**Hand-over note after the customer visit**

The customer is a small firm that builds camera systems to order, one stadium or broadcaster at a time. It needs a rail camera dolly with a stabilised pan, roll and tilt head, to follow play along the touchline. It expects ten systems a year. Each starts as a complete 8 m set and is extended on site, to 100 m at most.

- **Speed:** 10 m/s, with 10 m/s² both ways. Two full-length sprints a minute through a match.
- **Camera:** usually about 5 kg, at most 15 kg. It has 3/8-16 screws (ISO 1222); accessories use 15 mm rods.
- **Head:** pan without end, roll 30° each way, tilt 50° up and 80° down. Pan and tilt 180°/s, roll 120°/s. The picture must stay steady at full zoom on the run.
- **Place:** a concrete strip 1.6 m wide, with M10 anchors. The lens stands 0.9 to 1.1 m over the floor, and nothing may rise above 1.5 m.
- **Mass:** at most 60 kg moving with the usual camera, since four people lift it on and off.
- **Supply:** 400 V three-phase, 32 A at one end; 230 V and 600 W for the dolly. The picture leaves by single-mode fibre, not by radio.
- **Risers:** the customer's own bolt on with six M6 on a 110 mm circle.
- **Weather:** rain and sun, -10 to 40 °C.
- **Safety:** emergency stops at both ends; drives guarded to ISO 13857. If the drive fails at full speed, the dolly must stop within the track and throw nothing off.
- **Service:** fuses within reach in ten minutes, at half-time.

The maker has milling, turning, sheet metal, welding, routing and printing in house. It buys from foundries, forges, extruders, moulders, formers, stampers, coaters and board assemblers. Nobody there lays up composites.

---

**What one sprint asks**

1. **Pull.** I allow 50 kg with the usual camera and 60 kg with the heaviest. At 10 m/s² that is 600 N. Power and fibre trail behind in up to 50 m of energy chain, about 46 kg with cables: 460 N to accelerate and 135 N to slide at 0.3. The rope itself, about 9 kg, takes 90 N more. The total is about 1,300 N, so the drive gets a 1,600 N peak.

2. **Motor beside the track.** A 7 kW gearmotor weighs 32 kg. On board it would bring the dolly to 82 kg, past the limit. A fixed winch therefore tows it by a rope loop. The drum's pitch diameter is 160 mm: 10 m/s is 1,194 rpm, or 3,580 at the motor through 3:1, and it can do 4,500. Two sprints a minute average about 310 N (r.m.s.) against 540 N rated.

**Gripping and tensioning 200 m of rope**

3. **A V groove, not a winding drum.** Storing 100 m on this diameter takes 199 turns, a drum 1.6 m wide. Half a wrap in a 30° V does it instead. Wet, at a friction of 0.1, it passes 70 % of the rope's tension: 1,620 N at 2.3 kN.

4. **Gas springs, not a screw.** The loop stretches 0.2 %, or 400 mm. Two gas springs push the return pulley over 250 mm and so take up 500 mm. A sensor stops the winch before they run out.

**Staying on one rail**

5. **One rail with V edges.** Two rails would have to be kept parallel for 100 m. One extrusion, 120 x 60, carries its own gauge. With 15 kg aboard I estimate the mass centre 0.38 m above the rope. Acceleration then shifts 600 x 0.38 / 0.66 = 345 N between the carriers, more than the 294 N that each carries, so the rollers must also hold down. Each carrier has four V rollers with acetal tyres, which run dry. Those on one side sit on pins 1 mm eccentric, which set the contact.

6. **Modules of 2 m.** The 8 m set and the long track share their rails, sleepers and troughs. The 2 mm gaps close after a rise of 42 K, and each splice slides in the next rail. A track laid in frost needs wider gaps.

**A steady picture at 1 m height**

7. **Column and isolators.** A 90 x 4 tube lifts the head, and roll and tilt cross 1,004 mm over the floor. At 10 m/s the dolly crosses five rail joints a second. Six wire rope isolators stand between column and head.

8. **Motors without gears.** Backlash shows at full zoom, so each axis has a frameless motor on its hollow shaft: 3.1 N m rated, 8.7 peak. The payload is balanced and needs no brake. On tilt, 15 kg over 0.42 m has 15 x 0.42² / 12 = 0.22 kg m², which the peak brings to 180°/s in about 0.1 s. Pan, at an estimated 0.8 kg m², needs 0.3 s.

9. **A fork, not a one-sided arm.** Two tines hold the cradle. The idler side floats 0.3 mm each way, so small differences in width don't load the bearings. The tilt axis lies 66 mm ahead of pan, which nearly balances the head.

10. **One joint, three times.** Pan, roll and tilt share housing, shaft, bearings, motor and driver board. Pan adds a slip ring with a fibre channel. Its rotor is turned by a loose nylon fork, which puts no side load on it.

11. **Cast arms.** Milled from solid, the pan arm would start as a 41 kg block. A hollow A356 sand casting suits ten a year, and the harness runs inside.

**Ending a run that went wrong**

12. **Sensors, then shock absorbers.** The first sensor trips 2.4 m before the shock absorbers, the second 0.3 m. A runaway of 50 kg at 10 m/s brings 2.5 kJ. Two absorbers at each end take 1.5 kJ apiece over 400 mm, at 125 m/s².

**Making**

- Rail, trough and trough clamps: extruded aluminium, sawn.
- Rope strips: acetal sheet, routed.
- Sleepers, posts, stops and stands: steel tube and laser-cut sheet, bent or welded.
- Chassis and carriers: 15 mm plate. The holes that locate them are reamed in a jig; the carrier's second dowel has a slot, so carriers can be exchanged.
- Joints: turned aluminium, with a stainless shaft on the idler side. Cradle: mostly milled aluminium.
- Cowl: two vacuum-formed ASA halves, since ten a year don't carry an injection mould.
- Slip ring fork: printed in nylon powder.
- Bought: motors, bearings, encoders, chain, absorbers, isolators, supply, camera.

**Assembly and service**

1. Press end shield and rear bearing into each motor housing, then lower it, warmed to 60 °C, over shaft and front bearing.
2. Bond the joints into arm and fork. Draw the harness through and close the caps.
3. Build chassis, carriers, rollers, boxes and column.
4. Level the sleepers. Slide a rope strip into each rail's upper groove and screw it at its middle, then slide the rail onto the last splice and screw it down from above.
5. Run the dolly on, then fit end stops, winch and return pulley.
6. Fit cowl, chain, head and camera. Balance the camera, then reeve the rope and coil its spare length round the column.
7. For the fuses, lift the coiled rope and the cables on the cowl aside, open two latches and take out two screws: half the cowl lifts off with no wire on it.

**Check against the brief**

- **Speed:** met by calculation for the winch, to 12 m/s; the chain at that pace is to be tested. Missed on the 8 m set: its 6.05 m of travel allows √(10 x 6.05) = 7.8 m/s. Reaching 10 m/s takes 10 m of travel, so six rails instead of four. **Acceleration:** 1,300 N of 1,600 N, met for the winch. **Sprints:** met for the winch.
- **15 kg at 10 m/s²:** missed on pan. The extra 10.2 kg adds 0.67 kg m to an estimated 0.3 either way, so pan sees 3.7 to 9.7 N m. The model has no counterweight yet; heavy cameras would need gentler starts, so no set for them is released until the pan arm carries one that comes off for the usual camera. It slows the start of a pan, not its speed. About 2.1 kg at 0.32 m behind pan would do; its fixing, which must also hold in a runaway, has to be worked out.
- **Angles:** met: pan endless, roll ±45°, tilt 60° up and 90° down. **Head speeds:** met by calculation: at 180°/s a motor's back-EMF is 3.1 / 3.4 x 3.14 = 2.9 V, of 42 V.
- **Steadiness:** to be tested.
- **Lens height:** met, 1.0 m. **Height:** met, under 1.3 m with the camera swung. **Width:** met, 1.41 m over the stop buttons.
- **Moving mass:** 50 kg estimated, met without the rail brake and tether; to be weighed with both.
- **Dolly supply:** met; 12 A at 42 V is 504 W, or 530 W from the mains. **Winch supply:** met at the rated 16 A; whether the fuses bear the motor's 45 A peaks is to be tested.
- **Fibre:** met if cable, slip ring and converter are ordered as single-mode. **Camera screws, rods, risers, anchors:** met.
- **Weather:** the head's joints and the boxes are sealed; to be tested.
- **Stops:** a button stands at each end; the cabinet with their safety controller isn't drawn, so they stay open: it has to be designed before release, and the stops tested with it. **Guards:** met. The rope's 11 mm slots lie at least 100 mm from the sheaves.
- **Runaway:** missed. On the 8 m set the absorbers hold 50 kg coasting at 10 m/s. With 15 kg aboard, 3.0 kJ leaves no margin, and on 100 m the chain adds up to 2.3 kJ. The head misses too. With the usual camera, the six M4 screws under pan see up to 4.0 kN, about their yield; with 15 kg, 6.4 kN, which breaks them. The pan bearings are overloaded too, the pan arm, the roller pins and, with 15 kg, the column may bend, and the isolators have no rating for such a stop. No set is released without a tether for the head, on a ring that turns with pan, and a brake on the dolly that springs clamp to the rail when drive, rope or current fails. Neither is in the model that follows: the clamp with its springs and the ring's fixing have to be worked out, and the brake's weight and wet grip are to be tested.
- **Sensor stop with 50 m of chain trailing:** 115 kg with the rope still reaches the absorbers at about 6.5 m/s, with 2.5 kJ, which they take. From 4.1 m out, 1,600 N would stop it short of them, so on a track that long the first sensor has to be set that far back.
- **Fuses in ten minutes:** to be tested.
- **Other weak spots:** the upper rope has no guides and sags to the rail on spans over about 50 m, or 40 m when a start toward the return pulley slackens it to 1.5 kN. On bare aluminium it would chafe, so an acetal strip in each rail's upper groove stands 2 mm proud and carries it. No track over 35 m is released until the strip's wear is tested, and whether a side wind pushes the rope off it. Housings and stators are bonded in, so a burnt stator costs an arm.

design.py (build123d, millimetres) builds the pieces and their assembly, and ends with product, the parts list, where each made piece names the folder of its shop programs. Its other words: bodies: what moves as one, the first standing still; joins: how the copies of a body hold; joints: a tree, each at 0 in the pose drawn; stops: copies that meet at the end of a range; couples: gears, screws, belts and cables; cables: drawn only; order: each copy with the way it comes from, and how far; show: about six seconds of the product at work; stands: false if it is held, hung or bolted down; mounted: what a wall, door or bench holds; slack: loose by nature, but captive; yearly: how many are made in a year; spec: the ratings, loads, sizes and flows of such a product; drives: what moves each axis; tools: tool points with their payload. Part 1 of 5:

FILE: design.py
"""Rope-towed rail camera dolly with a directly driven, gyro-stabilised pan, roll and tilt head.

The rail runs along y; the head's pieces have x toward the camera's back and y toward the idler side.
"""
import functools
import math

from build123d import *


# ---------------------------------------------------------------- pose
PAN_ANGLE, ROLL_ANGLE, TILT_ANGLE = 25, 6, 6

# ---------------------------------------------------------------- track
RAIL_L, RAIL_COUNT, RAIL_START = 2000, 4, -1370
RAIL_GAP = 2  # at each joint of rail and trough and at the end stops; a module grows by 1.4 in 30 K
RAIL_END = RAIL_START + RAIL_COUNT * RAIL_L
RAIL_W, RAIL_H, RAIL_FLAT, RAIL_TIP = 120, 60, 90, 18  # roller rail 120 with V edges, lying flat
RAIL_WALL, RAIL_WEB_X = 4, 20  # three cells
GROOVE_W, GROOVE_DEPTH, GROOVE_ANGLE = 52, 7, 60  # dovetail in both wide faces
NUT_L, NUT_PITCH, NUT_GAP = 100, 70, 0.5  # dovetail nut under the rail
SPLICE_L, SPLICE_W, SPLICE_T, SPLICE_HOLES = 240, 80, 4, (-100, -60, -20)  # clamped on one rail; the next slides in it
SLEEPER, SLEEPER_WALL, SLEEPER_X = 40, 5, (-150, 330)
OVERHANG, SLEEPER_PITCH = 200, 1000
SLEEPER_Y = [*[RAIL_START + OVERHANG + SLEEPER_PITCH * k for k in range(RAIL_COUNT * RAIL_L // SLEEPER_PITCH)], RAIL_END - OVERHANG]
ANCHOR_X, JACK_X = (-132, 144), (-108, 118)  # holes for the site's M10 floor anchors, and the screws that level a sleeper
POST_W, POST_H, POST_WALL, POST_L = 90, 50, 4, 100  # a hat section, through which the rope returns
POST_FOOT, POST_SCREW_X, POST_SLOT = 92, 70, 8  # screwed down from above, in slots that line the rail up
PAD_D, PAD_STEM = 36, 10  # the returning rope lies on a pad on each sleeper
# On long tracks the upper rope lies on an acetal strip in the rail's upper groove, 4 under the carriers. The gap between strips closes 55 K above the workshop's 20 C
STRIP_PROUD, STRIP_PLAY, STRIP_GAP, STRIP_SCREW = 2, 0.3, 12, (12, 4)  # the screw stands beside the rope, and bears so high over the groove's floor
RAIL_Z = SLEEPER + POST_H + RAIL_H / 2
TROUGH_X, TROUGH_W, TROUGH_H, TROUGH_WALL = 238, 80, 110, 3
TROUGH_FOOT, TROUGH_LIP, TROUGH_RIBS, TROUGH_SINK = 50, 48, (32, 56, 80), 9
CLAMP_L, CLAMP_T, CLAMP_H, CLAMP_HOLE, CLAMP_END = 36, 8, 28, 66, 80  # the last two from the trough's middle
SENSOR, SENSOR_H, SENSOR_PITCH = 40, 25, 52  # each on a post of its own that slides along the rail
# The 50 kg dolly brakes at 10 m/s2 in use. A drive that passes the first sensor too fast is stopped from 10 m/s within 2.1 m: 50 ms of delay, then 1600 N.
# The second sensor is the final limit, and the cam holds it to the end of the shock absorbers' stroke.
SENSOR_BEFORE = (2400, 300)  # travel left to the shock absorbers
CAM_L, CAM_T, CAM_GAP, CAM_LIP, CAM_EDGE, CAM_WEB, CAM_SCREWS = 700, 2.5, 6, 14, 52, (150, 210), (-100, 0, 100)  # the sensors' target under the dolly
CAM_Z = SLEEPER + POST_WALL + SENSOR_H + CAM_GAP

LINK_PITCH, LINK_W, LINK_H, LINK_CHEEK, LINK_BAR = 46, 73, 35, 8, (17, 3.5)  # energy chain 35 x 73, bend radius 46
CHAIN_TOW_Y, CHAIN_DROP = -95, 20  # first hinge; the upper run sags by the second figure
CHAIN_UPPER, CHAIN_BEND, CHAIN_LOWER = 17, 3, 126  # links
TONGUE_L, TONGUE_T, TONGUE_HOLE, TONGUE_PITCH = 38, 5, 27, 36
CHAIN_LOW_Z = SLEEPER + TROUGH_WALL + LINK_H / 2
CHAIN_TOW_Z = CHAIN_LOW_Z + 2 * LINK_PITCH + CHAIN_DROP
CHAIN_BEND_Y = CHAIN_TOW_Y - math.sqrt((CHAIN_UPPER * LINK_PITCH) ** 2 - CHAIN_DROP**2)
CHAIN_FIXED_Y = CHAIN_BEND_Y + CHAIN_LOWER * LINK_PITCH

# Both ends of the track, with the winch and the return station
ROPE_D, ROPE_Z = 8, 213  # braided cover on an HMPE core, 35 kN, 0.2 % of stretch at its working tension
GUARD_SLOT, AXLE_SLOT = 11, 8  # ISO 13857: the rope's slots lie 100 from the sheaves, and the axle's 20
SHEAVE_PITCH_D, SHEAVE_D, SHEAVE_V, SHEAVE_ROOT = 160, 176, 30, 2.5  # the V wedges the rope: wet, at 0.1, half a wrap passes 0.7 of its tension, 1620 N or more
SHEAVE_Z = ROPE_Z - SHEAVE_PITCH_D / 2
RETURN_Z = ROPE_Z - SHEAVE_PITCH_D
STOP_W, STOP_H, STOP_FOOT, STOP_T, STOP_ANCHORS = 290, 185, 200, 8, (45, 170)
STOP_Y, STOP_GUSSET, STOP_GUSSET_X = (RAIL_START - RAIL_GAP / 2, RAIL_END + RAIL_GAP / 2), 160, 76
SHOCK_D, SHOCK_L, SHOCK_ROD, SHOCK_STROKE, SHOCK_COLLAR, SHOCK_HEAD = 45, 520, 18, 400, (56, 12), (36, 18)  # a pair takes the 2.5 kJ of a runaway dolly with 6.3 kN
SHOCK_REACH = SHOCK_COLLAR[1] + SHOCK_STROKE + SHOCK_HEAD[1]
BUTTON_X, BUTTON_PAST, BUTTON_POST_L, BUTTON_Z, BUTTON_FOOT, BUTTON_PITCH = 600, 200, 1000, 950, 130, 80
DRUM_Y, DRUM_W, DRUM_BORE, DRUM_KEY = RAIL_END + 760, 44, 32, (10, 19.3)  # keyway to DIN 6885
WINCH_T, WINCH_W, WINCH_X, WINCH_FACE_X = 8, 370, (-110, 330), 35
GUSSET_L, GUSSET_H, GUSSET_Y = 200, 170, 105
GEAR_FLANGE, GEAR_PILOT, GEAR_HOLES, GEAR_L, SERVO, SERVO_L = 142, 110, 116, 130, 155, 310
GUARD_T, GUARD_X, GUARD_H, GUARD_L, GUARD_FOOT, GUARD_PITCH = 2, -50, 230, 352, 26, 260
WINCH_H = WINCH_T + GUARD_H - GUARD_T  # the guard's roof is screwed on the face
EARTH_STUD = (270, -100)
# Two gas springs push the return pulley away from the end stop. The rope is drawn in with a lever hoist until they stand at half stroke, and knotted;
# over their stroke they take up 500 of rope, more than its whole stretch on 100 m, and keep it at 2.3 to 3.2 kN, and a sensor stops the winch before they run out.
GAS_D, GAS_ROD, GAS_STUD, GAS_STROKE, GAS_BODY, GAS_L = 28, 14, 10, 250, 290, 435  # the last as fitted; 560 when free
AXLE_D, AXLE_L, AXLE_PITCH = 25, 140, 112
PULLEY_Y, PULLEY_W = STOP_Y[0] - STOP_T - GAS_L - AXLE_D / 2, 34
RETURN_W, RETURN_GAP, RETURN_H, RETURN_Y, RETURN_BASE_Y, SLACK_Y = 140, 58, 230, (-225, 315), (-230, 250), -105
PULLEY_GUARD_W, PULLEY_GUARD_Y = 80, (-195, 45, 285)
AXLE_FLAT, AXLE_NOTCH_W, AXLE_NOTCH_Z = AXLE_SLOT - 0.4, WINCH_T + 0.6, (RETURN_GAP + WINCH_T) / 2
PULLEY_BEARING = (25, 52, 15)  # 6205

# ---------------------------------------------------------------- dolly
ROLLER_X, ROLLER_D, ROLLER_W, ROLLER_ROOT_D, ROLLER_PITCH = 98, 96, 52, 74, 110
CORE_D, CORE_FLANGE = 46, (54, 2)
ROLLER_BEARING = (15, 35, 11)  # 6202
ODOMETER, ODOMETER_RING, ODOMETER_HEAD, ODOMETER_PITCH = 2, (66, 4), (24, 12, 5.5), 16  # this roller carries no drive, and measures the dolly's true place
PIN_COLLAR, PIN_SHANK, PIN_THREAD, ECCENTRIC = (20, 8), 14, (12, 21), 1
PLATE_T, PIN_SHANK_L = 15, 12
CARRIER_Z = RAIL_Z + ROLLER_W / 2 + CORE_FLANGE[1] + PIN_COLLAR[1]
CARRIER_Y, CARRIER_W, CARRIER_L, EAR_Y, EAR_W = 330, 236, 150, 45, 30
CARRIER_BOLTS, CARRIER_DOWELS = (120, 110), ((-60, 0), (60, 0))
DOWEL_SLOT = (8, 6.03)  # for an ISO 2338 dowel 6 m6
CHASSIS_Z, CHASSIS_W, CHASSIS_L = CARRIER_Z + PLATE_T, 160, 960
DECK_Z = CHASSIS_Z + PLATE_T
WING_X, WING_Y, WINDOW_Y, WINDOW = 145, (-55, 65), 175, (90, 140)
BUMPER_W, BUMPER_T, BUMPER_LOW, BUMPER_PITCH = 256, 12, 138, 100
BUFFER_X, BUFFER_Z, BUFFER_D, BUFFER_POST_L, BUFFER_L = 112, 152, 25, 33, 20
FORK_W, FORK_Y, FORK_H, FORK_SLOT, FORK_BOLTS, TOW_PIN_Y = 36, (415, 495), 42, (12, 34), (427, 447), 482
BUFFER_STUD, BUFFER_RELIEF = 8, (6.2, 2.5)
TOW_PIN_D, HOOK_LEAN = 10, 7.5
BOX_Y, BOX_W, BOX_L, BOX_H, BOX_T, BOX_FLANGE_L = 212, 146, 240, 54, 3, 280
MOUNT_D, MOUNT_H, MOUNT_PITCH = 15, 15, (126, 260)
GLAND_X, FUSE_X, GLAND_Z, LID_T, LID_PITCH = (-44, 20, 44), (-21, -2), 30, 4, (128, 222)
BOX_Z = DECK_Z + MOUNT_H
CONVERTER, CONVERTER_Y, UNIT_PITCH, UNIT_Z = (100, 160, 28), 20, (112, 130), 9
SUPPLY_W, SUPPLY_L, SUPPLY_H, SUPPLY_LEADS, SUPPLY_EARTH = 144, 244, 48, 46, (0, -131)
DECK_EARTH = (62, 52)  # the anodising is masked under the earth lug

COWL_L, COWL_W, COWL_LOW, COWL_TOP, COWL_WALL = 1040, 340, 125, 337, 2.5
COWL_NOSE_R, COWL_EDGE_R, COWL_DRAFT = 195, 36, 3
COWL_LIP_Y, COWL_LIP_Z, HOOK_SLOT_W, HOOK_SLOT_Y, COWL_HOLE_D = 455, 168, 52, 486, 92
COWL_SEAM, COWL_NOTCH, COLLAR_D, COLLAR_T = 0.5, (16, 74), 102, 4  # both halves lie on a collar on the column, and the cables pass a notch under the rope's coil
COWL_WINDOW_Y, COWL_WINDOW_X, COWL_WINDOW_Z = (-65, 50), 146, 255
COWL_SCREW_Y, COWL_SCREW_Z, COWL_PAD = CARRIER_Y + EAR_Y, CARRIER_Z + PLATE_T / 2, 1.7  # the rubber washers as squeezed
COWL_SCREW_X = COWL_W / 2 - (COWL_SCREW_Z - COWL_LOW) * math.tan(math.radians(COWL_DRAFT))
EAR_X = round(COWL_SCREW_X - COWL_WALL - COWL_PAD, 1)
LATCH_X, LATCH_SCREWS, CATCH_SCREWS, CATCH_HOOK = 117, (-29, -15), (16, 24), 10
TOW_T, TOW_Z, TOW_X, TOW_Y, TOW_TONGUE = 4, 265, (194, 297), (-50, 98), ((170, 210), (-20, 50))
TOW_ARM_Y, TOW_ARM_T, TOW_ARM_H, TOW_ARM_END, TOW_TAB_T, TOW_TAB_END = 28, 12, 42, 274, 8, -40  # for the 600 N that 50 m of chain take
TOW_ARM_SCREWS, TOW_TAB_SCREWS = (186, 224, 262), (8, -28)
TOW_POST_X, TOW_POST_T, TOW_POST_Y, TOW_POST_FOOT = 140, 8, (-45, 35), 58
TOW_POST_SCREWS = ((98, -31), (98, 21))
PILLARS = [(TROUGH_X + dx, y) for dx in (-28, 32) for y in (-32, 84)]
SHOE_Z, SHOE_W, SHOE_Y = CHAIN_TOW_Z + LINK_H / 2, 84, (-82, 98)
PILLAR_D, PILLAR_L = 10, TOW_Z - 2 * TOW_T - SHOE_Z

COLUMN_D, COLUMN_WALL, COLUMN_PORT = 90, 4, (20, 40)
FLANGE_D, FLANGE_T, FLANGE_SEAT, FLANGE_SPIGOT, FLANGE_BORE, FLANGE_PCD = 130, 10, 3, 70, 60, 110  # six M6
STAGE, STAGE_T, STAGE_Z = 180, 4, 527
COLUMN_L = STAGE_Z - DECK_Z - 2 * (FLANGE_T - FLANGE_SEAT)
ISO_L, ISO_W, ISO_BAR, ISO_H, ISO_ROPE, ISO_PITCH, ISO_LOOPS = 87, 13, 7, 32, 3, 76, 6
ISO_AT = (44, 82)  # two isolators lie along each end of the plate, and one along each side
BASE, BASE_D, BASE_H, BASE_ROOM, BASE_SCREWS = 122, 146, 51, 100, 90
BASE_Z = STAGE_Z + 2 * STAGE_T + ISO_H
BASE_PLUGS, BASE_SOCKET, TYPE_SCREWS = ((-10, 20), (-28, 36)), (-11, 26), ((-17, 36), (17, 36))
SOCKET_FLANGE, SOCKET_D, SOCKET_PITCH = (26, 31), 24, (19, 24)  # D-size panel connector

# ---------------------------------------------------------------- joint cartridge, the same in all barrels
# z = 0 is the barrel's face; the output flange lies toward -z and the cap toward +z
BARREL_D, BARREL_L, BARREL_BORE = 88, 84, 82
RING_T, RIM_T, OUTPUT_T, OUTPUT_GAP = 10, 3, 8, 1
OUTPUT_Z = -(RING_T + OUTPUT_GAP + OUTPUT_T)
OUTPUT_PCD, OUTPUT_WALL, SPIGOT_D, SPIGOT_H, SHAFT_BORE = 64, 8, 36, 2, 22  # six M4 and a dowel
PIN_D, PIN_L, PIN_OUT, PIN_SLIP = 3, 10, 5, 3.1  # the flanges' dowels and the stop pins
FACE_RING, FACE_GROOVE = (77, 1.5), (2, 1.15)  # O-ring of the output flanges and hub caps
FACE_RING_R = sum(FACE_RING) / 2
MAZE_D, MAZE_Z = 84, -9
# The bearings stand back to back. With nut and flange undone the shaft draws out forward with its rotor, and bearings, seal and end shield come out of the housing
FRONT_BEARING, FRONT_Z = (55, 72, 9), -6.5  # 71811
REAR_BEARING, REAR_Z = (30, 47, 9), 57
MOTOR_D, MOTOR_STACK, MOTOR_GAP_D, MOTOR_GAP, MOTOR_BORE, MOTOR_COIL, MOTOR_Z = 74, 40, 55, 0.6, 42, 5.5, 9
SHIELD_D, SHIELD_Z, SHIELD_PRESS = 76, 55.5, 0.05
LOCK_NUT_D, LOCK_NUT_T, SPANNER_PCD = 53, 4, 47
LOCK_NUT_Z = REAR_Z + REAR_BEARING[2]
ENCODER_D, ENCODER_BORE, ENCODER_T, ENCODER_Z = 42, 26, 2, LOCK_NUT_Z + LOCK_NUT_T + 0.5
DRIVER_Z, DRIVER_D, DRIVER_T, DRIVER_HOLE, DRIVER_NOTCH = 74, 75, 2, 16, 14
CAP_D, CAP_T, CAP_PCD = 77, 4, 64
CAP_Z = BARREL_L + RIM_T - CAP_T
STANDOFF_L = (DRIVER_Z - LOCK_NUT_Z, CAP_Z - DRIVER_Z - DRIVER_T)  # under and over the board, which touches no metal
PORT_W, PORT_H, PORT_Z, NOTCH_X = 22, 12, 62, 27  # passes the harness with its plug, on a draw tape
IDLER_BORE, IDLER_END = 58, 30  # the idler floats in one bearing; its steel shaft balances the tilt motor about the roll axis
IDLER_FLOAT, IDLER_RING = 0.3, (58.5, 53.8, 1.5)  # each way, between a shoulder and a snap ring
IDLER_RING_Z = FRONT_Z + FRONT_BEARING[2] + IDLER_FLOAT
SLIP_RING_L, SLIP_FLANGE, SLIP_SEAL = 45, (35, 2.5), (30, 1.5)
STUB_D, STUB_L, STUB_FLATS = 8, 10, 6  # the slip ring's rotor is turned by two flats
JAW_D, JAW_H, JAW_END, JAW_GRIP, JAW_PLAY, JAW_LEAD_IN = DRIVER_HOLE - 1, 14, 5, 8, 0.2, 0.8  # the slip ring fork's jaws; the play is on each flat
STEM_BORE, STEM_BACK, STEM_COLLAR = STUB_D + 1, 2, 19  # its stem is a channel that stands back from the axis, behind lead and fibre
EYE_D, EYE_BORE, EYE_PLAY, EYE_ARM_W, EYE_ARM_T = 10, 7, 0.3, 7, 3  # its eyes float on two standoffs; the play is under the cap
MOTOR_RATED, MOTOR_PEAK, MOTOR_OHMS = 3.1, 8.7, 3.9  # N m at 3.4 A and at 9.6 A, which takes 37 V

# ---------------------------------------------------------------- head
PAN_Z = BASE_Z + BASE_H - OUTPUT_Z
RISE, ROLL_X, TILT_X, TINE_Y, ARM_WALL, TINE_WALL, ARM_BLEND = 367, 297, -66, 150, 3.5, 4, 4
PAN_ROWS = [  # x, z, heading, width in the arm's plane, width across
    (18, 46, 0, 72, 70), (62, 48, 2, 69, 66), (120, 53, 7, 67, 64), (190, 69, 20, 64, 62), (249, 103, 38, 61, 60), (294, 151, 55, 60, 60),
    (320, 209, 73, 59, 60), (331, 262, 82, 61, 62), (337, 308, 85, 68, 65), (339, 350, 90, 78, 70)]
HUB_D, HUB_L, HUB_BORE, HUB_BLEND, HUB_CAP_T, HUB_CAP_PITCH = 84, 52, 74, 2, 2.5, 44
HUB_X = ROLL_X + OUTPUT_Z
TINE_ROWS = [  # x, y, heading, width in the fork's plane, height
    (250.5, 20, 90, 44, 62), (250.5, 58, 95, 45, 58), (238, 101, 119, 50, 56), (206, 136, 148, 53, 55), (158, 149, 174, 55, 55),
    (104, TINE_Y, 180, 55, 55), (49, TINE_Y, 180, 55, 55), (-2, TINE_Y, 180, 56, 56), (-46, TINE_Y, 180, 64, 62)]
LOCK_L, LOCK_W, LOCK_T, LOCK_GAP, LOCK_Z = 19, 22, 7, 0.8, -3.5  # lock under the roll joint; the tilt axis has one on its idler
RANGES = {"roll": (-45, 45), "idler": (-90, 60)}  # from level; at their ends the lock's block meets a rubber sleeve on a pin, which saves the harness
SLEEVE_D = 6

# The cradle's origin is where roll and tilt axes cross
SIDE_Y = TINE_Y - BARREL_L / 2 + OUTPUT_Z
TBOX_T, TBOX_REAR, TBOX_LOW, TBOX_NOSE = 22, 176, -74, 210  # the nose's round ends at this angle
TBOX_ROOM, TBOX_ROOM_AT, TBOX_FLOOR, TBOX_BOSS = (94, 84), (107, -19), 6, 4
TUNNEL, TUNNEL_D, TUNNEL_ANGLE, TUNNEL_L = (63, -81.5, 9), 11, 13, 36  # the harness's way from the hub to the board
TLID, TLID_T, TLID_PITCH = (123, 93), 2, (108, 77)
LEDGE_W, LEDGE_DEPTH, TLID_GASKET_T = 3, 1, 1.5
CONTROL, CONTROL_T, CONTROL_PITCH = (80, 72), 1.6, (68, 58)
REAR_PLUGS, LENS_PLUG_AT, PLUG_Y = (12, -41), 36, -79
INNER_Y = -SIDE_Y + TBOX_T
SLIDE_X, SLIDE_W, SLIDE_T, SLIDE_Z, SLIDE_WINDOW, SLIDE_SCREWS = 68, 42, 12, (-154, 5), (-144, -56), ((68, -7), (68, -31), (82, -19))
PLATFORM_Z, PLATFORM_T, TONGUE_W, PLATFORM_PITCH = -70, 14, 12, 30  # with the lens on the tilt axis
LEG_L, LEG_T, LEG_SCREWS = 62, 12, (-90, -124)  # the platform's leg guides it on the slide
BALANCE_SET, BALANCE_TRAVEL = 2, (-10, 22)  # platform and camera are set, and can be set, so much lower
LEAD_L, KNOB_D, KNOB_H = 95, 24, 17
CHEEK_T, CHEEK_LOW, CHEEK_Z = 8, -112, PLATFORM_Z - PLATFORM_T / 2
CAMERA_Y, CAMERA_X, CAMERA_W, CAMERA_Z = 20, (10, 173), 88, (-60, 78)
CAMERA_PLATE_X, CAMERA_PLATE_W, CAMERA_SCREWS, CAMERA_SLOT = (-45, 160), 50, (23, 125), (-14, 14)  # 3/8-16 camera screws, ISO 1222
PLATE_PITCH, CAMERA_SCREW_L = 22, 15  # a third hole in the plate sets a light lens a pitch further forward
LENS_ROWS = ((10, 31), (-8, 31), (-8, 40), (-145, 40), (-155, 44), (-189, 44))  # x, radius; B4 mount
HOOD_X, HOOD = (-246, -189), (118, 108)
SUPPORT_X, SUPPORT_L, SUPPORT_W, SUPPORT_H, SUPPORT_POST, SUPPORT_SCREW_X, LEVER_DROP = -14, 38, 30, 28, 10, -32, 16
ROD_D, ROD_X, ROD_Z, TOP_Z, ROD_STEP, CLAMP_BLOCK = 15, 104, (-62, 135), 122, 21, 22  # 15 mm accessory rods
ROD_Y = INNER_Y + CLAMP_BLOCK / 2
ROD_BLOCK_L, ROD_BLOCK_SCREWS = 52, (-37, -1)
TOP_ROD_X, CROSS_X, CROSS_Y, TOP_KNOB_X = (8, 140), 24, (-50, 36), 128
SHOE_X, TOP_SHOE_W, TOP_SHOE_H, TOP_SCREW_X = (12, 135), 26, 16, (70, 115)
COVER_ROWS = [  # x, half width, bottom, top, corner
    (-247, 64, -69, 57, 20), (-222, 66, -72, 59, 22), (-194, 66, -79, 59, 26), (-172, 60, -82, 50, 38), (-148, 53, -76, 46, 44), (-122, 53, -71, 43, 42),
    (-96, 60, -68, 48, 44), (-66, 58, -64, 56, 42), (-34, 56, -60, 66, 34), (0, 54, -62, 81, 18), (34, 51, -64, 83, 12), (74, 52, -61.2, 79.2, 10),
    (114, 51, -61.2, 79.2, 10), (152, 52, -64, 84, 14), (182, 52, -64, 78, 14), (204, 48, -50, 54, 22), (225, 40, -26, 16, 16)]
COVER_WALL = 1.2

PRESS = 0.02  # interference of the bearings' fixed rings, on the diameter
SQUEEZED = 0.8  # what is left of an O-ring's cord
PITCH = {3: 0.5, 4: 0.7, 5: 0.8, 6: 1, 8: 1.25, 10: 1.5, 12: 1.75}
CLEAR = {3: 3.4, 4: 4.5, 5: 5.5, 6: 6.6, 8: 9, 10: 11}
UP, DOWN, RIGHT, LEFT, FAR, NEAR = (0, 0, 1), (0, 0, -1), (1, 0, 0), (-1, 0, 0), (0, 1, 0), (0, -1, 0)
ON_BASE, UNDER = (Align.CENTER, Align.CENTER, Align.MIN), (Align.CENTER, Align.CENTER, Align.MAX)


# ================================================================ features
def sind(angle):
    return math.sin(math.radians(angle))


def cosd(angle):
    return math.cos(math.radians(angle))


def tand(angle):
    return math.tan(math.radians(angle))


def seat(point, up=UP):
    """A place on a face, with z out of the face."""
    return Plane(point, z_dir=up).location


def circle_of(pcd, count, z=0, start=0):
    return [(pcd / 2 * cosd(start + 360 * k / count), pcd / 2 * sind(start + 360 * k / count), z) for k in range(count)]


def corners(width, length, z=0, at=(0, 0)):
    return [(at[0] + sx * width / 2, at[1] + sy * length / 2, z) for sx in (-1, 1) for sy in (-1, 1)]


def block(xs, ys, zs, mode=Mode.ADD):
    with Locations((sum(xs) / 2, sum(ys) / 2, sum(zs) / 2)):
        Box(abs(xs[1] - xs[0]), abs(ys[1] - ys[0]), abs(zs[1] - zs[0]), mode=mode)


def patch(xs, ys, radius=0, mode=Mode.ADD):
    with Locations((sum(xs) / 2, sum(ys) / 2)):
        size = abs(xs[1] - xs[0]), abs(ys[1] - ys[0])
        RectangleRounded(*size, radius, mode=mode) if radius else Rectangle(*size, mode=mode)


def holes(points, d, depth, up=UP):
    with Locations(*[seat(p, up) for p in points]):
        Cylinder(d / 2, depth, align=UNDER, mode=Mode.SUBTRACT)


def tapped(points, d, depth, up=UP):
    """Blind threads, with the tap drill's run-out under them."""
    holes(points, d, depth, up)
    holes(points, round(d - PITCH[d], 1), depth + 3 * PITCH[d], up)


def drilled(point, d, depth, up=UP):
    """A hole that ends in the drill's point."""
    holes([point], d, depth, up)
    with Locations(seat(point, up) * Pos(0, 0, -depth)):
        Cone(0, d / 2, 0.3 * d, align=UNDER, mode=Mode.SUBTRACT)


def turned(*points):
    """The half section of a round piece from (radius, z) or (radius, z, chamfer)."""
    with BuildSketch(Plane.XZ) as section:
        Polygon(*[p[:2] for p in points], align=None)
        for r, z, size in (p for p in points if len(p) == 3):
            chamfer(vertices().sort_by_distance((r, z, 0))[0], size)
    return section.sketch


def mirrored(half):
    """A whole outline from its right half."""
    return [*half, *[(-x, y) for x, y in reversed(half) if x]]


def folded(plane, line, t, radius):
    """The section of a bent sheet of thickness t that lies to the left of the line."""
    with BuildSketch(plane) as section:
        ways = [(Vector(b) - Vector(a)).normalized() for a, b in zip(line, line[1:])]
        lefts = [Vector(-w.Y, w.X) * t for w in ways]
        other = [Vector(p) + shift for p, shift in zip(line, [lefts[0], *[a + b for a, b in zip(lefts, lefts[1:])], lefts[-1]])]
        Polygon(*line, *[(p.X, p.Y) for p in reversed(other)], align=None)
        for k, (a, b) in enumerate(zip(ways, ways[1:]), 1):
            inside, outside = (other[k], Vector(line[k])) if a.cross(b).Z > 0 else (Vector(line[k]), other[k])
            fillet(vertices().sort_by_distance(inside)[0], radius)
            fillet(vertices().sort_by_distance(outside)[0], radius + t)
    return section.sketch


def box_section(plane, width, height, wall):
    with BuildSketch(plane) as section:
        RectangleRounded(width, height, 1.5 * wall)
        RectangleRounded(width - 2 * wall, height - 2 * wall, 0.5 * wall, mode=Mode.SUBTRACT)
    return section.sketch


def sleeve(bore, outside, length):
    with BuildPart() as spacer:
        revolve(turned((bore / 2, 0), (outside / 2, 0, 0.5), (outside / 2, length, 0.5), (bore / 2, length)), Axis.Z)
    return spacer.part


def tube(d, bore, length):
    with BuildPart() as piece:
        Cylinder(d / 2, length, align=ON_BASE)
        if bore:
            Cylinder(bore / 2, length, align=ON_BASE, mode=Mode.SUBTRACT)
    return piece.part


# ================================================================ track
def make_rail():
    root = GROOVE_W / 2 + GROOVE_DEPTH / tand(GROOVE_ANGLE)
    quarter = [(root, RAIL_H / 2 - GROOVE_DEPTH), (GROOVE_W / 2, RAIL_H / 2), (RAIL_FLAT / 2, RAIL_H / 2), (RAIL_W / 2, RAIL_TIP / 2)]
    with BuildPart() as rail:
        with BuildSketch(Plane.XZ.offset(-RAIL_GAP / 2)):
            Polygon(*mirrored([*[(x, -z) for x, z in quarter], *reversed(quarter)]), align=None)
            cell = RAIL_H / 2 - GROOVE_DEPTH - RAIL_WALL
            Polygon(*mirrored([(RAIL_FLAT / 2 + 3, -cell), (RAIL_W / 2 - RAIL_WALL, 1 - RAIL_TIP / 2), (RAIL_W / 2 - RAIL_WALL, RAIL_TIP / 2 - 1), (RAIL_FLAT / 2 + 3, cell)]), align=None, mode=Mode.SUBTRACT)
            with Locations((-RAIL_WEB_X, 0), (RAIL_WEB_X, 0)):
                Rectangle(RAIL_WALL - 1, 2 * cell)
        extrude(amount=RAIL_L - RAIL_GAP, dir=FAR)
        holes([(STRIP_SCREW[0], RAIL_L / 2, RAIL_H / 2 - GROOVE_DEPTH)], 4, RAIL_WALL)
    return rail.part


def dovetail(length, spots):
    """Its flanks pull on the rail's groove before it reaches the clamping face at z = 0."""
    with BuildPart() as bar:
        with BuildSketch(Plane.XZ):
            Polygon(*mirrored([(GROOVE_W / 2 + z / tand(GROOVE_ANGLE), z) for z in (NUT_GAP, GROOVE_DEPTH - NUT_GAP)]), align=None)
        extrude(amount=length / 2, both=True)
        holes([(0, y, GROOVE_DEPTH) for y in spots], 6, GROOVE_DEPTH)
    return bar.part


NUT_HOLES = (-NUT_PITCH / 2, NUT_PITCH / 2)


def make_rail_nut():
    return dovetail(NUT_L, NUT_HOLES)


def make_splice_bar():
    return dovetail(SPLICE_L, SPLICE_HOLES)


def make_splice_plate():
    with BuildPart() as plate:
        with BuildSketch():
            RectangleRounded(SPLICE_W, SPLICE_L, 4)
        extrude(amount=SPLICE_T)
        holes([(0, y, SPLICE_T) for y in SPLICE_HOLES], CLEAR[6], SPLICE_T)
    return plate.part


SENSOR_HOLES = (-SENSOR_PITCH / 2, SENSOR_PITCH / 2)


def make_sleeper():
    with BuildPart() as sleeper:
        extrude(box_section(Plane.YZ.offset(SLEEPER_X[0]), SLEEPER, SLEEPER, SLEEPER_WALL), SLEEPER_X[1] - SLEEPER_X[0])
        holes([(x, 0, SLEEPER / 2) for x in ANCHOR_X], CLEAR[10], SLEEPER)
        holes([(TROUGH_X + s * CLAMP_HOLE, 0, SLEEPER / 2) for s in (-1, 1)], 5, SLEEPER_WALL)
        holes([(s * POST_SCREW_X, 0, SLEEPER / 2) for s in (-1, 1)], 6, SLEEPER_WALL)
        holes([(x, 0, SLEEPER / 2) for x in JACK_X], CLEAR[8], SLEEPER_WALL)
        holes([(x, 0, -SLEEPER / 2) for x in JACK_X], 8, SLEEPER_WALL, DOWN)
        holes([(0, 0, SLEEPER / 2)], PAD_STEM, SLEEPER_WALL)
        holes([(TROUGH_X, 0, SLEEPER / 2)], 4, SLEEPER_WALL)
    return sleeper.part


def make_post():
    """It is screwed to the rail on the bench; z = 0 stands on the sleeper."""
    inside, under = POST_W / 2 - POST_WALL, POST_H - POST_WALL
    with BuildPart() as post:
        extrude(folded(Plane.XZ, [(-POST_FOOT, 0), (-inside, 0), (-inside, under), (inside, under), (inside, 0), (POST_FOOT, 0)], POST_WALL, POST_WALL), POST_L / 2, both=True)
        holes([(0, y, POST_H) for y in NUT_HOLES], CLEAR[6], POST_WALL)
        holes([(-POST_SCREW_X, y, POST_WALL) for y in SENSOR_HOLES], 5, POST_WALL)
        with BuildSketch():
            with Locations((-POST_SCREW_X, 0), (POST_SCREW_X, 0)):
                SlotCenterToCenter(POST_SLOT, CLEAR[6])
        extrude(amount=POST_WALL, mode=Mode.SUBTRACT)
    return post.part


PAD_H = RETURN_Z - ROPE_D / 2 - SLEEPER - 0.2


def make_rope_pad():
    stem = PAD_STEM / 2 + 0.04
    with BuildPart() as pad:
        revolve(turned((0, -8), (stem, -8, 1), (stem, 0), (PAD_D / 2, 0), (PAD_D / 2, PAD_H), (0, PAD_H)), Axis.Z)
        fillet(edges().group_by(Axis.Z)[-1], 6)
    return pad.part


def make_rope_strip():
    """z = 0 lies on the groove's floor; it is screwed down at its middle, and grows to both ends with the heat."""
    mouth, top = GROOVE_W / 2 - STRIP_PLAY, GROOVE_DEPTH + STRIP_PROUD
    with BuildPart() as strip:
        with BuildSketch(Plane.XZ):
            Polygon(*mirrored([(mouth + GROOVE_DEPTH / tand(GROOVE_ANGLE), 0), (mouth, GROOVE_DEPTH), (mouth, top)]), align=None)
        extrude(amount=(RAIL_L - STRIP_GAP) / 2, both=True)
        fillet(edges().filter_by(Axis.X).group_by(Axis.Z)[-1], 1.5)
        holes([(STRIP_SCREW[0], 0, top)], 9, top - STRIP_SCREW[1])
        holes([(STRIP_SCREW[0], 0, top)], CLEAR[4], top)
    return strip.part


CHAIN_ANCHORS = [(s * TONGUE_PITCH / 2, CHAIN_FIXED_Y + TONGUE_HOLE) for s in (-1, 1)]


def make_trough():
    inside, outside, flare = TROUGH_W / 2, TROUGH_W / 2 + TROUGH_WALL, TROUGH_H - 10
    ribs = [p for z in TROUGH_RIBS for p in ((outside, z), (outside + 3, z), (outside + 3, z + 4), (outside, z + 4))]
    half = [(TROUGH_FOOT, 0), (TROUGH_FOOT, TROUGH_WALL), (outside, TROUGH_WALL), *ribs, (outside, flare - 1), (TROUGH_LIP, TROUGH_H - 3), (TROUGH_LIP, TROUGH_H),
            (TROUGH_LIP - 3, TROUGH_H), (inside, flare + 1), (inside, TROUGH_WALL)]
    with BuildPart() as trough:
        with BuildSketch(Plane.XZ.offset(-RAIL_GAP / 2)):
            Polygon(*mirrored(half), align=None)
        extrude(amount=RAIL_L - RAIL_GAP, dir=FAR)
        holes([(x, y - RAIL_END + RAIL_L, TROUGH_WALL) for x, y in CHAIN_ANCHORS], CLEAR[5], TROUGH_WALL)  # the chain's fixed end, else drains
        with Locations((0, OVERHANG, TROUGH_WALL)):
            CounterSinkHole(CLEAR[4] / 2, TROUGH_SINK / 2, TROUGH_WALL, 90)  # its one fixed point, from which it grows with the heat
    return trough.part


def make_trough_clamp():
    """It rocks on its heel, so the screw presses its toe on the trough's foot."""
    toe, heel = TROUGH_W / 2 + TROUGH_WALL + 0.5, TROUGH_FOOT + 0.5
    with BuildPart() as clamp:
        with BuildSketch(Plane.XZ):
            Polygon((heel, 1), (CLAMP_END - 5, 1), (CLAMP_END - 5, 0), (CLAMP_END, 0), (CLAMP_END, CLAMP_T), (toe + 5, CLAMP_T), (toe + 5, CLAMP_H), (toe, CLAMP_H), (toe, TROUGH_WALL), (heel, TROUGH_WALL), align=None)
        extrude(amount=CLAMP_L / 2, both=True)
        holes([(CLAMP_HOLE, 0, CLAMP_T)], CLEAR[5], CLAMP_T)
    return clamp.part


def make_end_stop():
    """Its face at y = 0 closes the track, and carries the shock absorbers and the rope's gas springs."""
    with BuildPart() as stop:
        extrude(folded(Plane.YZ, [(0, STOP_H), (0, 0), (STOP_FOOT, 0)], STOP_T, 1.25 * STOP_T), STOP_W / 2, both=True)
        holes([(0, 0, RETURN_Z + 4)], 30, STOP_T, NEAR)
        holes([(s * BUFFER_X, 0, BUFFER_Z) for s in (-1, 1)], SHOCK_D + 0.5, STOP_T, NEAR)
        holes([(s * AXLE_PITCH / 2, 0, SHEAVE_Z) for s in (-1, 1)], GAS_STUD, STOP_T, NEAR)
        holes([(s * BUFFER_X, y, STOP_T) for s in (-1, 1) for y in STOP_ANCHORS], CLEAR[10], STOP_T)
    return stop.part


def gusset(length, height):
    with BuildPart() as plate:
        with BuildSketch():
            Polygon((12, 0), (length, 0), (length, 15), (15, height), (0, height), (0, 12), align=None)
        extrude(amount=WINCH_T)
    return plate.part


def make_stop_gusset():
    return gusset(STOP_GUSSET, STOP_GUSSET)


def make_button_post():
    with BuildPart() as post:
        extrude(box_section(Plane.XY, SLEEPER, SLEEPER, SLEEPER_WALL), BUTTON_POST_L)
        holes([(SLEEPER / 2, 0, BUTTON_Z + s * BUTTON_PITCH / 2) for s in (-1, 1)], 5, SLEEPER_WALL, RIGHT)
    return post.part


def make_button_foot():
    with BuildPart() as foot:
        with BuildSketch():
            RectangleRounded(BUTTON_FOOT, BUTTON_FOOT, 10)
            Circle(SLEEPER / 4, mode=Mode.SUBTRACT)  # drains the post
        extrude(amount=WINCH_T)
        holes(corners(BUTTON_FOOT - 36, BUTTON_FOOT - 36, WINCH_T), CLEAR[10], WINCH_T)
    return foot.part


def sheave_section(width, hub):
    """Rim with the rope's V, round the given hub outline."""
    apex = SHEAVE_PITCH_D / 2 - ROPE_D / 2 / sind(SHEAVE_V / 2)
    mouth = (SHEAVE_D / 2 - apex) * tand(SHEAVE_V / 2)
    with BuildSketch(Plane.XZ) as section:
        Polygon(*hub, (SHEAVE_D / 2 - 1, -width / 2), (SHEAVE_D / 2, 1 - width / 2), (SHEAVE_D / 2, -mouth), (apex, 0), (SHEAVE_D / 2, mouth),
                (SHEAVE_D / 2, width / 2 - 1), (SHEAVE_D / 2 - 1, width / 2), align=None)
        fillet(vertices().sort_by_distance((apex, 0, 0))[0], SHEAVE_ROOT)
    return section.sketch


def make_drum():
    r, z = DRUM_BORE / 2, DRUM_W / 2
    with BuildPart() as drum:
        revolve(sheave_section(DRUM_W, [(r + 1, z), (r, z - 1), (r, 1 - z), (r + 1, -z)]), Axis.Z)
        block((0, DRUM_KEY[1]), (-DRUM_KEY[0] / 2, DRUM_KEY[0] / 2), (-z, z), Mode.SUBTRACT)
    return drum.part


def make_return_pulley():
    r, z, rib = (PULLEY_BEARING[1] - PRESS) / 2, PULLEY_W / 2, PULLEY_W / 2 - PULLEY_BEARING[2]
    with BuildPart() as pulley:
        revolve(sheave_section(PULLEY_W, [(r + 0.5, z), (r, z - 0.5), (r, rib), (r - 3, rib), (r - 3, -rib), (r, -rib), (r, 0.5 - z), (r + 0.5, -z)]), Axis.Z)
    return pulley.part


WINCH_ANCHORS = [(x, s * (WINCH_W / 2 - 8)) for x in (WINCH_X[0] + 16, WINCH_X[1] - 30) for s in (-1, 1)]
GUARD_SCREWS = [(GUARD_X - GUARD_FOOT + 9, s * GUARD_PITCH / 2) for s in (-1, 1)]
ROOF_SCREWS = [(WINCH_FACE_X + WINCH_T / 2, y, GUARD_H) for _, y in GUARD_SCREWS]


def make_winch_base():
    with BuildPart() as base:
        with BuildSketch():
            patch(WINCH_X, (-WINCH_W / 2 - 10, WINCH_W / 2 + 10), 12)
        extrude(amount=WINCH_T)
        holes([(x, y, WINCH_T) for x, y in WINCH_ANCHORS], CLEAR[10], WINCH_T)
        holes([(x, y, WINCH_T) for x, y in (*GUARD_SCREWS, EARTH_STUD)], 6, WINCH_T)
    return base.part


def make_winch_face():
    """Flat, with the drum's axis at the origin."""
    with BuildPart() as face:
        with BuildSketch():
            patch((-WINCH_W / 2, WINCH_W / 2), (WINCH_T - SHEAVE_Z, WINCH_H - SHEAVE_Z))
            fillet(vertices().group_by(Axis.Y)[-1], 20)
            Circle(GEAR_PILOT / 2 + 0.25, mode=Mode.SUBTRACT)
        extrude(amount=WINCH_T)
        holes(corners(GEAR_HOLES, GEAR_HOLES, WINCH_T), CLEAR[10], WINCH_T)
        tapped([(y, WINCH_H - SHEAVE_Z, WINCH_T / 2) for _, y in GUARD_SCREWS], 4, 8, FAR)
    return face.part


def make_winch_gusset():
    return gusset(GUSSET_L, GUSSET_H)


def make_drum_guard():
    """It slides on from the side, over both runs of the rope."""
    reach, bend = WINCH_FACE_X - 2, 2 * GUARD_T
    end = GUARD_L / 2 + bend
    with BuildPart() as guard:
        extrude(folded(Plane.XZ, [(GUARD_X - GUARD_FOOT, 0), (GUARD_X + GUARD_T, 0), (GUARD_X + GUARD_T, GUARD_H - GUARD_T), (WINCH_FACE_X + 1.5 * WINCH_T, GUARD_H - GUARD_T)], GUARD_T, GUARD_T), GUARD_L / 2, both=True)
        extrude(folded(Plane.XY.offset(2 * bend), [(reach, -end), (GUARD_X + GUARD_T, -end), (GUARD_X + GUARD_T, end), (reach, end)], GUARD_T, GUARD_T), GUARD_H - 4 * bend, dir=UP)
        with BuildSketch(Plane.XZ.offset(end)):
            with Locations(*[(reach, z - WINCH_T) for z in (ROPE_Z, RETURN_Z)]):
                SlotCenterToCenter(2 * reach, GUARD_SLOT)
        extrude(amount=GUARD_T, mode=Mode.SUBTRACT)
        holes([(x, y, GUARD_T) for x, y in GUARD_SCREWS], CLEAR[6], GUARD_T)
        holes(ROOF_SCREWS, CLEAR[4], GUARD_T)
    return guard.part


def make_drum_washer():
    with BuildPart() as washer:
        revolve(turned((CLEAR[10] / 2, 0), (DRUM_BORE / 2 + 8, 0), (DRUM_BORE / 2 + 8, 5, 1), (CLEAR[10] / 2, 5)), Axis.Z)
    return washer.part


RETURN_ANCHORS = [(RETURN_W / 2 - 15, RETURN_BASE_Y[0] + 25), (15 - RETURN_W / 2, RETURN_BASE_Y[1] - 25)]


def make_return_base():
    with BuildPart() as base:
        with BuildSketch():
            patch((-RETURN_W / 2, RETURN_W / 2), RETURN_BASE_Y, 10)
        extrude(amount=WINCH_T)
        holes([(x, y, WINCH_T) for x, y in RETURN_ANCHORS], CLEAR[10], WINCH_T)
        holes([(0, SLACK_Y + y, WINCH_T) for y in SENSOR_HOLES], 5, WINCH_T)
    return base.part


def make_return_cheek():
    """Flat; x runs along the rail, y is the height over the floor, and the axle slides in the open slot."""
    with BuildPart() as cheek:
        with BuildSketch():
            patch(RETURN_Y, (WINCH_T, RETURN_H))
            fillet(vertices().group_by(Axis.Y)[-1], 10)
            with Locations((RETURN_Y[0], SHEAVE_Z)):
                SlotCenterToCenter(GAS_STROKE + AXLE_D - 2 * RETURN_Y[0], AXLE_SLOT, mode=Mode.SUBTRACT)
        extrude(amount=WINCH_T)
        tapped([(y, RETURN_H, WINCH_T / 2) for y in PULLEY_GUARD_Y], 4, 8, FAR)
    return cheek.part


PULLEY_GUARD_SCREWS = [(s * (RETURN_GAP + WINCH_T) / 2, y, GUARD_T) for s in (-1, 1) for y in PULLEY_GUARD_Y]

def make_pulley_guard():
    """z = 0 lies on the cheeks; one apron closes the back, and the other drops over the rope."""
    back, front, low = RETURN_Y[0] - 2, RETURN_Y[1] + 2, WINCH_T + 1 - RETURN_H
    with BuildPart() as guard:
        extrude(folded(Plane.YZ, [(back, low), (back, 0), (front, 0), (front, low)], GUARD_T, GUARD_T), PULLEY_GUARD_W / 2, both=True)
        with BuildSketch(Plane.XZ.offset(-front)):
            with Locations((0, low)):
                SlotCenterToCenter(2 * (ROPE_Z - RETURN_H - low), GUARD_SLOT, rotation=90)
        extrude(amount=GUARD_T, dir=FAR, mode=Mode.SUBTRACT)
        holes(PULLEY_GUARD_SCREWS, CLEAR[4], GUARD_T)
    return guard.part


def make_pulley_axle():
    """Its flats slide in the cheeks' slots."""
    r = AXLE_D / 2 - 0.005
    with BuildPart() as axle:
        revolve(turned((0, -AXLE_L / 2), (r, -AXLE_L / 2, 1), (r, AXLE_L / 2, 1), (3 * tand(30), AXLE_L / 2), (0, AXLE_L / 2 - 3)), Axis.Z)
        holes([(0, AXLE_D / 2, s * AXLE_PITCH / 2) for s in (-1, 1)], GAS_STUD, AXLE_D, FAR)
        with Locations(*[(s * (AXLE_FLAT + AXLE_D) / 2, 0, k * AXLE_NOTCH_Z) for s in (-1, 1) for k in (-1, 1)]):
            Box(AXLE_D, AXLE_D, AXLE_NOTCH_W, mode=Mode.SUBTRACT)
    return axle.part


PULLEY_SPACER_L = (RETURN_GAP - PULLEY_W) / 2 - 0.1


def make_pulley_spacer():
    return sleeve(AXLE_D + 0.2, AXLE_D + 8, PULLEY_SPACER_L)


# ================================================================ dolly
CORE_TOP = ROLLER_W / 2 + CORE_FLANGE[1]
ROLLING_R = (ROLLER_ROOT_D + ROLLER_D) / 4


def make_roller_tyre():
    """The crowned flanks lie on the rail's bevels; the root clears its tip."""
    slope = (RAIL_H - RAIL_TIP) / (RAIL_W - RAIL_FLAT)
    rows = ((ROLLER_ROOT_D / 2, 0.4), (ROLLING_R - 1, 0), (ROLLING_R + 1, 0), (ROLLER_D / 2, 0.4))
    flank = [(r, RAIL_TIP / 2 + (r - ROLLER_X + RAIL_W / 2) * slope + crown) for r, crown in rows]
    z = ROLLER_W / 2
    with BuildPart() as tyre:
        revolve(turned((CORE_D / 2, -z, 0.5), (ROLLER_D / 2, -z, 0.5), *[(r, -h) for r, h in reversed(flank)], *flank, (ROLLER_D / 2, z, 0.5), (CORE_D / 2, z, 0.5)), Axis.Z)
    return tyre.part


def make_roller_core():
    """The tyre's seat is knurled, so it grips when the sun has widened the acetal."""
    r, seat_r, wide, z = CORE_D / 2 + 0.045, (ROLLER_BEARING[1] - PRESS) / 2, ROLLER_BEARING[2], ROLLER_W / 2
    with BuildPart() as core:
        revolve(turned((seat_r, -z, 0.5), (r, -z, 1), (r, z), (CORE_FLANGE[0] / 2, z), (CORE_FLANGE[0] / 2, CORE_TOP, 0.5), (seat_r, CORE_TOP, 0.5),
                       (seat_r, CORE_TOP - wide), (seat_r - 2.5, CORE_TOP - wide), (seat_r - 2.5, wide - z), (seat_r, wide - z)), Axis.Z)
    return core.part


ROLLER_SPACER_L = CORE_TOP + ROLLER_W / 2 - 2 * ROLLER_BEARING[2]


def make_roller_spacer():
    return sleeve(ROLLER_BEARING[0] + 0.2, PIN_COLLAR[0], ROLLER_SPACER_L)


CLIP_GROOVE, CLIP_T = 14.3, 1  # DIN 471, 15 mm
CLIP_Z = -PIN_COLLAR[1] - CORE_TOP - ROLLER_W / 2


def roller_pin(offset):
    """z = 0 is the collar's face under the carrier; the journal lies off the shank by the offset."""
    journal, collar, shank, top = ROLLER_BEARING[0] / 2, PIN_COLLAR[0] / 2, PIN_SHANK / 2 - 0.015, PIN_SHANK_L
    with BuildPart() as pin:
        revolve(turned((0, -PIN_COLLAR[1]), (collar, -PIN_COLLAR[1]), (collar, 0), (shank, 0), (shank, top, 0.5), (PIN_THREAD[0] / 2, top),
                       (PIN_THREAD[0] / 2, top + PIN_THREAD[1], 1), (0, top + PIN_THREAD[1])), Axis.Z)
        with BuildPart(mode=Mode.PRIVATE) as lower:
            revolve(turned((0, CLIP_Z), (3 * tand(30), CLIP_Z - 3), (journal, CLIP_Z - 3, 0.5), (journal, CLIP_Z - CLIP_T - 0.1), (CLIP_GROOVE / 2, CLIP_Z - CLIP_T - 0.1), (CLIP_GROOVE / 2, CLIP_Z),
                           (journal, CLIP_Z), (journal, -PIN_COLLAR[1]), (0, -PIN_COLLAR[1])), Axis.Z)
        with Locations((0, offset, 0)):
            add(lower.part)
        holes([(collar, 0, -PIN_COLLAR[1] / 2)], 4, PIN_COLLAR[0], RIGHT)  # a tommy bar holds or turns it
    return pin.part


def make_concentric_pin():
    return roller_pin(0)


def make_eccentric_pin():
    return roller_pin(ECCENTRIC)


ODOMETER_AT = (ROLLER_X, (CORE_FLANGE[0] + ODOMETER_RING[0]) / 4 - ROLLER_PITCH / 2)  # on the carrier
ODOMETER_SCREWS = [(ODOMETER_AT[0] + s * ODOMETER_PITCH / 2, ODOMETER_AT[1], PLATE_T) for s in (-1, 1)]


def make_carrier():
    """One dowel places it in a round hole; the other squares it to the rail in a slot that points at the first."""
    with BuildPart() as carrier:
        with BuildSketch():
            Rectangle(CARRIER_W, CARRIER_L)
            patch((-EAR_X, EAR_X), (EAR_Y - EAR_W / 2, EAR_Y + EAR_W / 2))
            fillet([v for v in vertices() if abs(v.X) < EAR_X - 1], 6)
            RectangleRounded(70, 90, 15, mode=Mode.SUBTRACT)
            with Locations(CARRIER_DOWELS[1]):
                SlotOverall(*DOWEL_SLOT, mode=Mode.SUBTRACT)
        extrude(amount=PLATE_T)
        holes(corners(2 * ROLLER_X, ROLLER_PITCH, PLATE_T), PIN_SHANK, PLATE_T)
        holes(corners(*CARRIER_BOLTS, PLATE_T), 8, PLATE_T)
        holes([(*CARRIER_DOWELS[0], PLATE_T)], 6, PLATE_T)
        holes(ODOMETER_SCREWS, CLEAR[3], PLATE_T)
        for s in (-1, 1):
            tapped([(s * EAR_X, EAR_Y, PLATE_T / 2)], 5, 14, (s, 0, 0))
    return carrier.part


MOUNTS = [p for s in (-1, 1) for p in corners(*MOUNT_PITCH, at=(0, s * BOX_Y))]
CARRIER_SCREWS = [p for s in (-1, 1) for p in corners(*CARRIER_BOLTS, at=(0, s * CARRIER_Y))]
DOWELS = [(x, s * CARRIER_Y + y) for s in (-1, 1) for x, y in CARRIER_DOWELS]


def make_chassis():
    with BuildPart() as chassis:
        with BuildSketch():
            Rectangle(CHASSIS_W, CHASSIS_L)
            patch((0, WING_X), WING_Y)
            fillet([v for v in vertices() if abs(v.Y) < CHASSIS_L / 4], 10)
            with Locations((0, -WINDOW_Y), (0, WINDOW_Y)):
                RectangleRounded(*WINDOW, 20, mode=Mode.SUBTRACT)
            with Locations((0, -CARRIER_Y), (0, CARRIER_Y)):
                RectangleRounded(70, 90, 15, mode=Mode.SUBTRACT)
            Circle(FLANGE_SPIGOT / 2 + 0.2, mode=Mode.SUBTRACT)
        extrude(amount=PLATE_T)
        holes([(x, y, PLATE_T) for x, y, _ in CARRIER_SCREWS], CLEAR[8], PLATE_T)
        holes([(x, y, PLATE_T) for x, y in DOWELS], 6, PLATE_T)
        holes([*circle_of(FLANGE_PCD, 6, PLATE_T), (*DECK_EARTH, PLATE_T)], 6, PLATE_T)
        holes([*[(0, s * y, PLATE_T) for s in (-1, 1) for y in FORK_BOLTS], *[(x, y, PLATE_T) for x, y in TOW_POST_SCREWS]], 8, PLATE_T)
        holes([(x, y, PLATE_T) for x, y, _ in MOUNTS], 4, PLATE_T)
        for s in (-1, 1):
            tapped([(x * BUMPER_PITCH / 2, s * CHASSIS_L / 2, PLATE_T / 2) for x in (-1, 1)], 8, 18, (0, s, 0))
        tapped([(-CHASSIS_W / 2, y, PLATE_T / 2) for y in CAM_SCREWS], 5, 12, LEFT)
    return chassis.part


CAM_X = -CHASSIS_W / 2 - CAM_T
CAM_HOLES = [(CAM_X, y, CHASSIS_Z + PLATE_T / 2) for y in CAM_SCREWS]


def make_cam_strip():
    """It hangs from the chassis between the carriers, and reaches on under the rollers."""
    with BuildPart() as cam:
        extrude(folded(Plane.XZ, [(CAM_X, DECK_Z), (CAM_X, CAM_Z), (-CAM_EDGE, CAM_Z)], CAM_T, CAM_T), CAM_L / 2, both=True)
        with BuildSketch(Plane.YZ.offset(CAM_X)):
            Polygon(*mirrored([(CAM_L / 2, CAM_Z), (CAM_L / 2, CAM_Z + CAM_LIP), (CAM_WEB[1], CAM_Z + CAM_LIP), (CAM_WEB[0], DECK_Z)]), align=None)
        extrude(amount=CHASSIS_W, dir=RIGHT, mode=Mode.INTERSECT)
        holes(CAM_HOLES, CLEAR[5], CAM_T, LEFT)
    return cam.part


def make_bumper():
    """Flat; y is the height over the floor."""
    arch = RAIL_W / 2 + 8
    with BuildPart() as bumper:
        with BuildSketch():
            Polygon(*mirrored([(arch, CARRIER_Z + 2), (arch, BUMPER_LOW), (BUMPER_W / 2, BUMPER_LOW), (BUMPER_W / 2, BUFFER_Z + 14), (CHASSIS_W / 2, DECK_Z)]), align=None)
            fillet(vertices(), 4)
        extrude(amount=BUMPER_T)
        holes([(s * BUMPER_PITCH / 2, CHASSIS_Z + PLATE_T / 2, BUMPER_T) for s in (-1, 1)], CLEAR[8], BUMPER_T)
        holes([(s * BUFFER_X, BUFFER_Z, BUMPER_T) for s in (-1, 1)], BUFFER_STUD, BUMPER_T)
    return bumper.part


def make_buffer_post():
    relief, wide = BUFFER_RELIEF
    with BuildPart() as post:
        revolve(turned((0, -BUMPER_T), (BUFFER_STUD / 2, -BUMPER_T, 0.8), (BUFFER_STUD / 2, -wide), (relief / 2, -wide), (relief / 2, 0), (BUFFER_D / 2, 0, 0.5), (BUFFER_D / 2, BUFFER_POST_L, 0.5), (0, BUFFER_POST_L)), Axis.Z)
        tapped([(0, 0, BUFFER_POST_L)], 6, 20)
    return post.part


def make_tow_fork():
    with BuildPart() as fork:
        with BuildSketch():
            patch((-FORK_W / 2, FORK_W / 2), FORK_Y, 3)
            with Locations((0, FORK_Y[1])):
                SlotOverall(2 * FORK_SLOT[1], FORK_SLOT[0], rotation=90, mode=Mode.SUBTRACT)
        extrude(amount=FORK_H)
        holes([(0, y, FORK_H) for y in FORK_BOLTS], CLEAR[8], FORK_H)
        holes([(0, y, FORK_H) for y in FORK_BOLTS], 15, 9)
        holes([(FORK_W / 2, TOW_PIN_Y, ROPE_Z - DECK_Z)], 10.2, FORK_W, RIGHT)
    return fork.part


@functools.cache
def cowl_body(inset, low=COWL_LOW):
    """The cowl's outside, or the surface that lies inside it by the inset, down to z = low."""
    high, slant = COWL_TOP - inset, inset / cosd(COWL_DRAFT)

    def drafted(size, top):
        return mirrored([(size / 2 - slant - tand(COWL_DRAFT) * (z - COWL_LOW), z) for z in (low, top)])

    with BuildPart() as body:
        with BuildSketch(Plane.YZ):
            Polygon(*drafted(COWL_L, high), align=None)
            fillet(vertices().group_by(Axis.Y)[-1], COWL_NOSE_R - inset)
        extrude(amount=COWL_W, both=True)
        with BuildSketch(Plane.XZ):
            Polygon(*drafted(COWL_W, high + 10), align=None)
        extrude(amount=COWL_L, both=True, mode=Mode.INTERSECT)
        fillet([e for e in edges() if e.center().Z > low + 1 and abs(e.center().X) > COWL_W / 4], COWL_EDGE_R - inset)
    return body.part


COWL_SCREWS = [((s * COWL_SCREW_X, y, COWL_SCREW_Z), (s, 0, 0)) for s in (-1, 1) for y in (-COWL_SCREW_Y, COWL_SCREW_Y)]


def cowl_half(s):
    """Nothing is wired to it: with its two screws out and the latches open it lifts off, and leaves boxes, fuses and rollers free."""
    with BuildPart() as cowl:
        add(cowl_body(0))
        add(cowl_body(COWL_WALL, COWL_LOW - 10), mode=Mode.SUBTRACT)
        block((-COWL_W, COWL_W), (s * COWL_SEAM / 2, -s * COWL_L), (0, 2 * COWL_TOP), Mode.SUBTRACT)
        block((-COWL_W, COWL_W), (s * COWL_LIP_Y, s * COWL_L), (0, COWL_LIP_Z), Mode.SUBTRACT)  # over the rail and the buffers
        with BuildSketch():
            patch((-HOOK_SLOT_W / 2, HOOK_SLOT_W / 2), (s * HOOK_SLOT_Y, s * COWL_L), 8)
            Circle(COWL_HOLE_D / 2)
            with Locations((0, -COWL_NOTCH[1] / 2)):
                SlotOverall(COWL_NOTCH[1], COWL_NOTCH[0], rotation=90)
        extrude(amount=COWL_TOP, mode=Mode.SUBTRACT)
        with BuildSketch(Plane.XY.offset(COWL_WINDOW_Z)):
            patch((COWL_WINDOW_X, COWL_W), COWL_WINDOW_Y, 8)
        extrude(amount=COWL_TOP, mode=Mode.SUBTRACT)
        holes([(k * LATCH_X, y, COWL_TOP) for k in (-1, 1) for y in (LATCH_SCREWS if s < 0 else CATCH_SCREWS)], CLEAR[3], COWL_WALL)
        for (x, y, z), out in COWL_SCREWS:
            if s * y > 0:
                holes([(x + out[0], y, z)], CLEAR[5], COWL_WALL + 2, out)
    return cowl.part


def make_near_cowl():
    return cowl_half(-1)


def make_far_cowl():
    return cowl_half(1)


def make_cowl_collar():
    return tube(COLLAR_D, COLUMN_D + 0.4, COLLAR_T)


TOW_TAB_Z = TOW_Z + TOW_ARM_H / 2


def make_tow_post():
    top = TOW_Z + TOW_ARM_H - DECK_Z
    with BuildPart() as post:
        extrude(folded(Plane.XZ.offset(-TOW_POST_Y[0]), [(TOW_POST_X - TOW_POST_FOOT, 0), (TOW_POST_X, 0), (TOW_POST_X, top)], TOW_POST_T, 1.25 * TOW_POST_T), TOW_POST_Y[1] - TOW_POST_Y[0], dir=FAR)
        holes([(x, y, TOW_POST_T) for x, y in TOW_POST_SCREWS], CLEAR[8], TOW_POST_T)
        holes([(TOW_POST_X, y, TOW_TAB_Z - DECK_Z) for y in TOW_TAB_SCREWS], 8, TOW_POST_T, RIGHT)
    return post.part
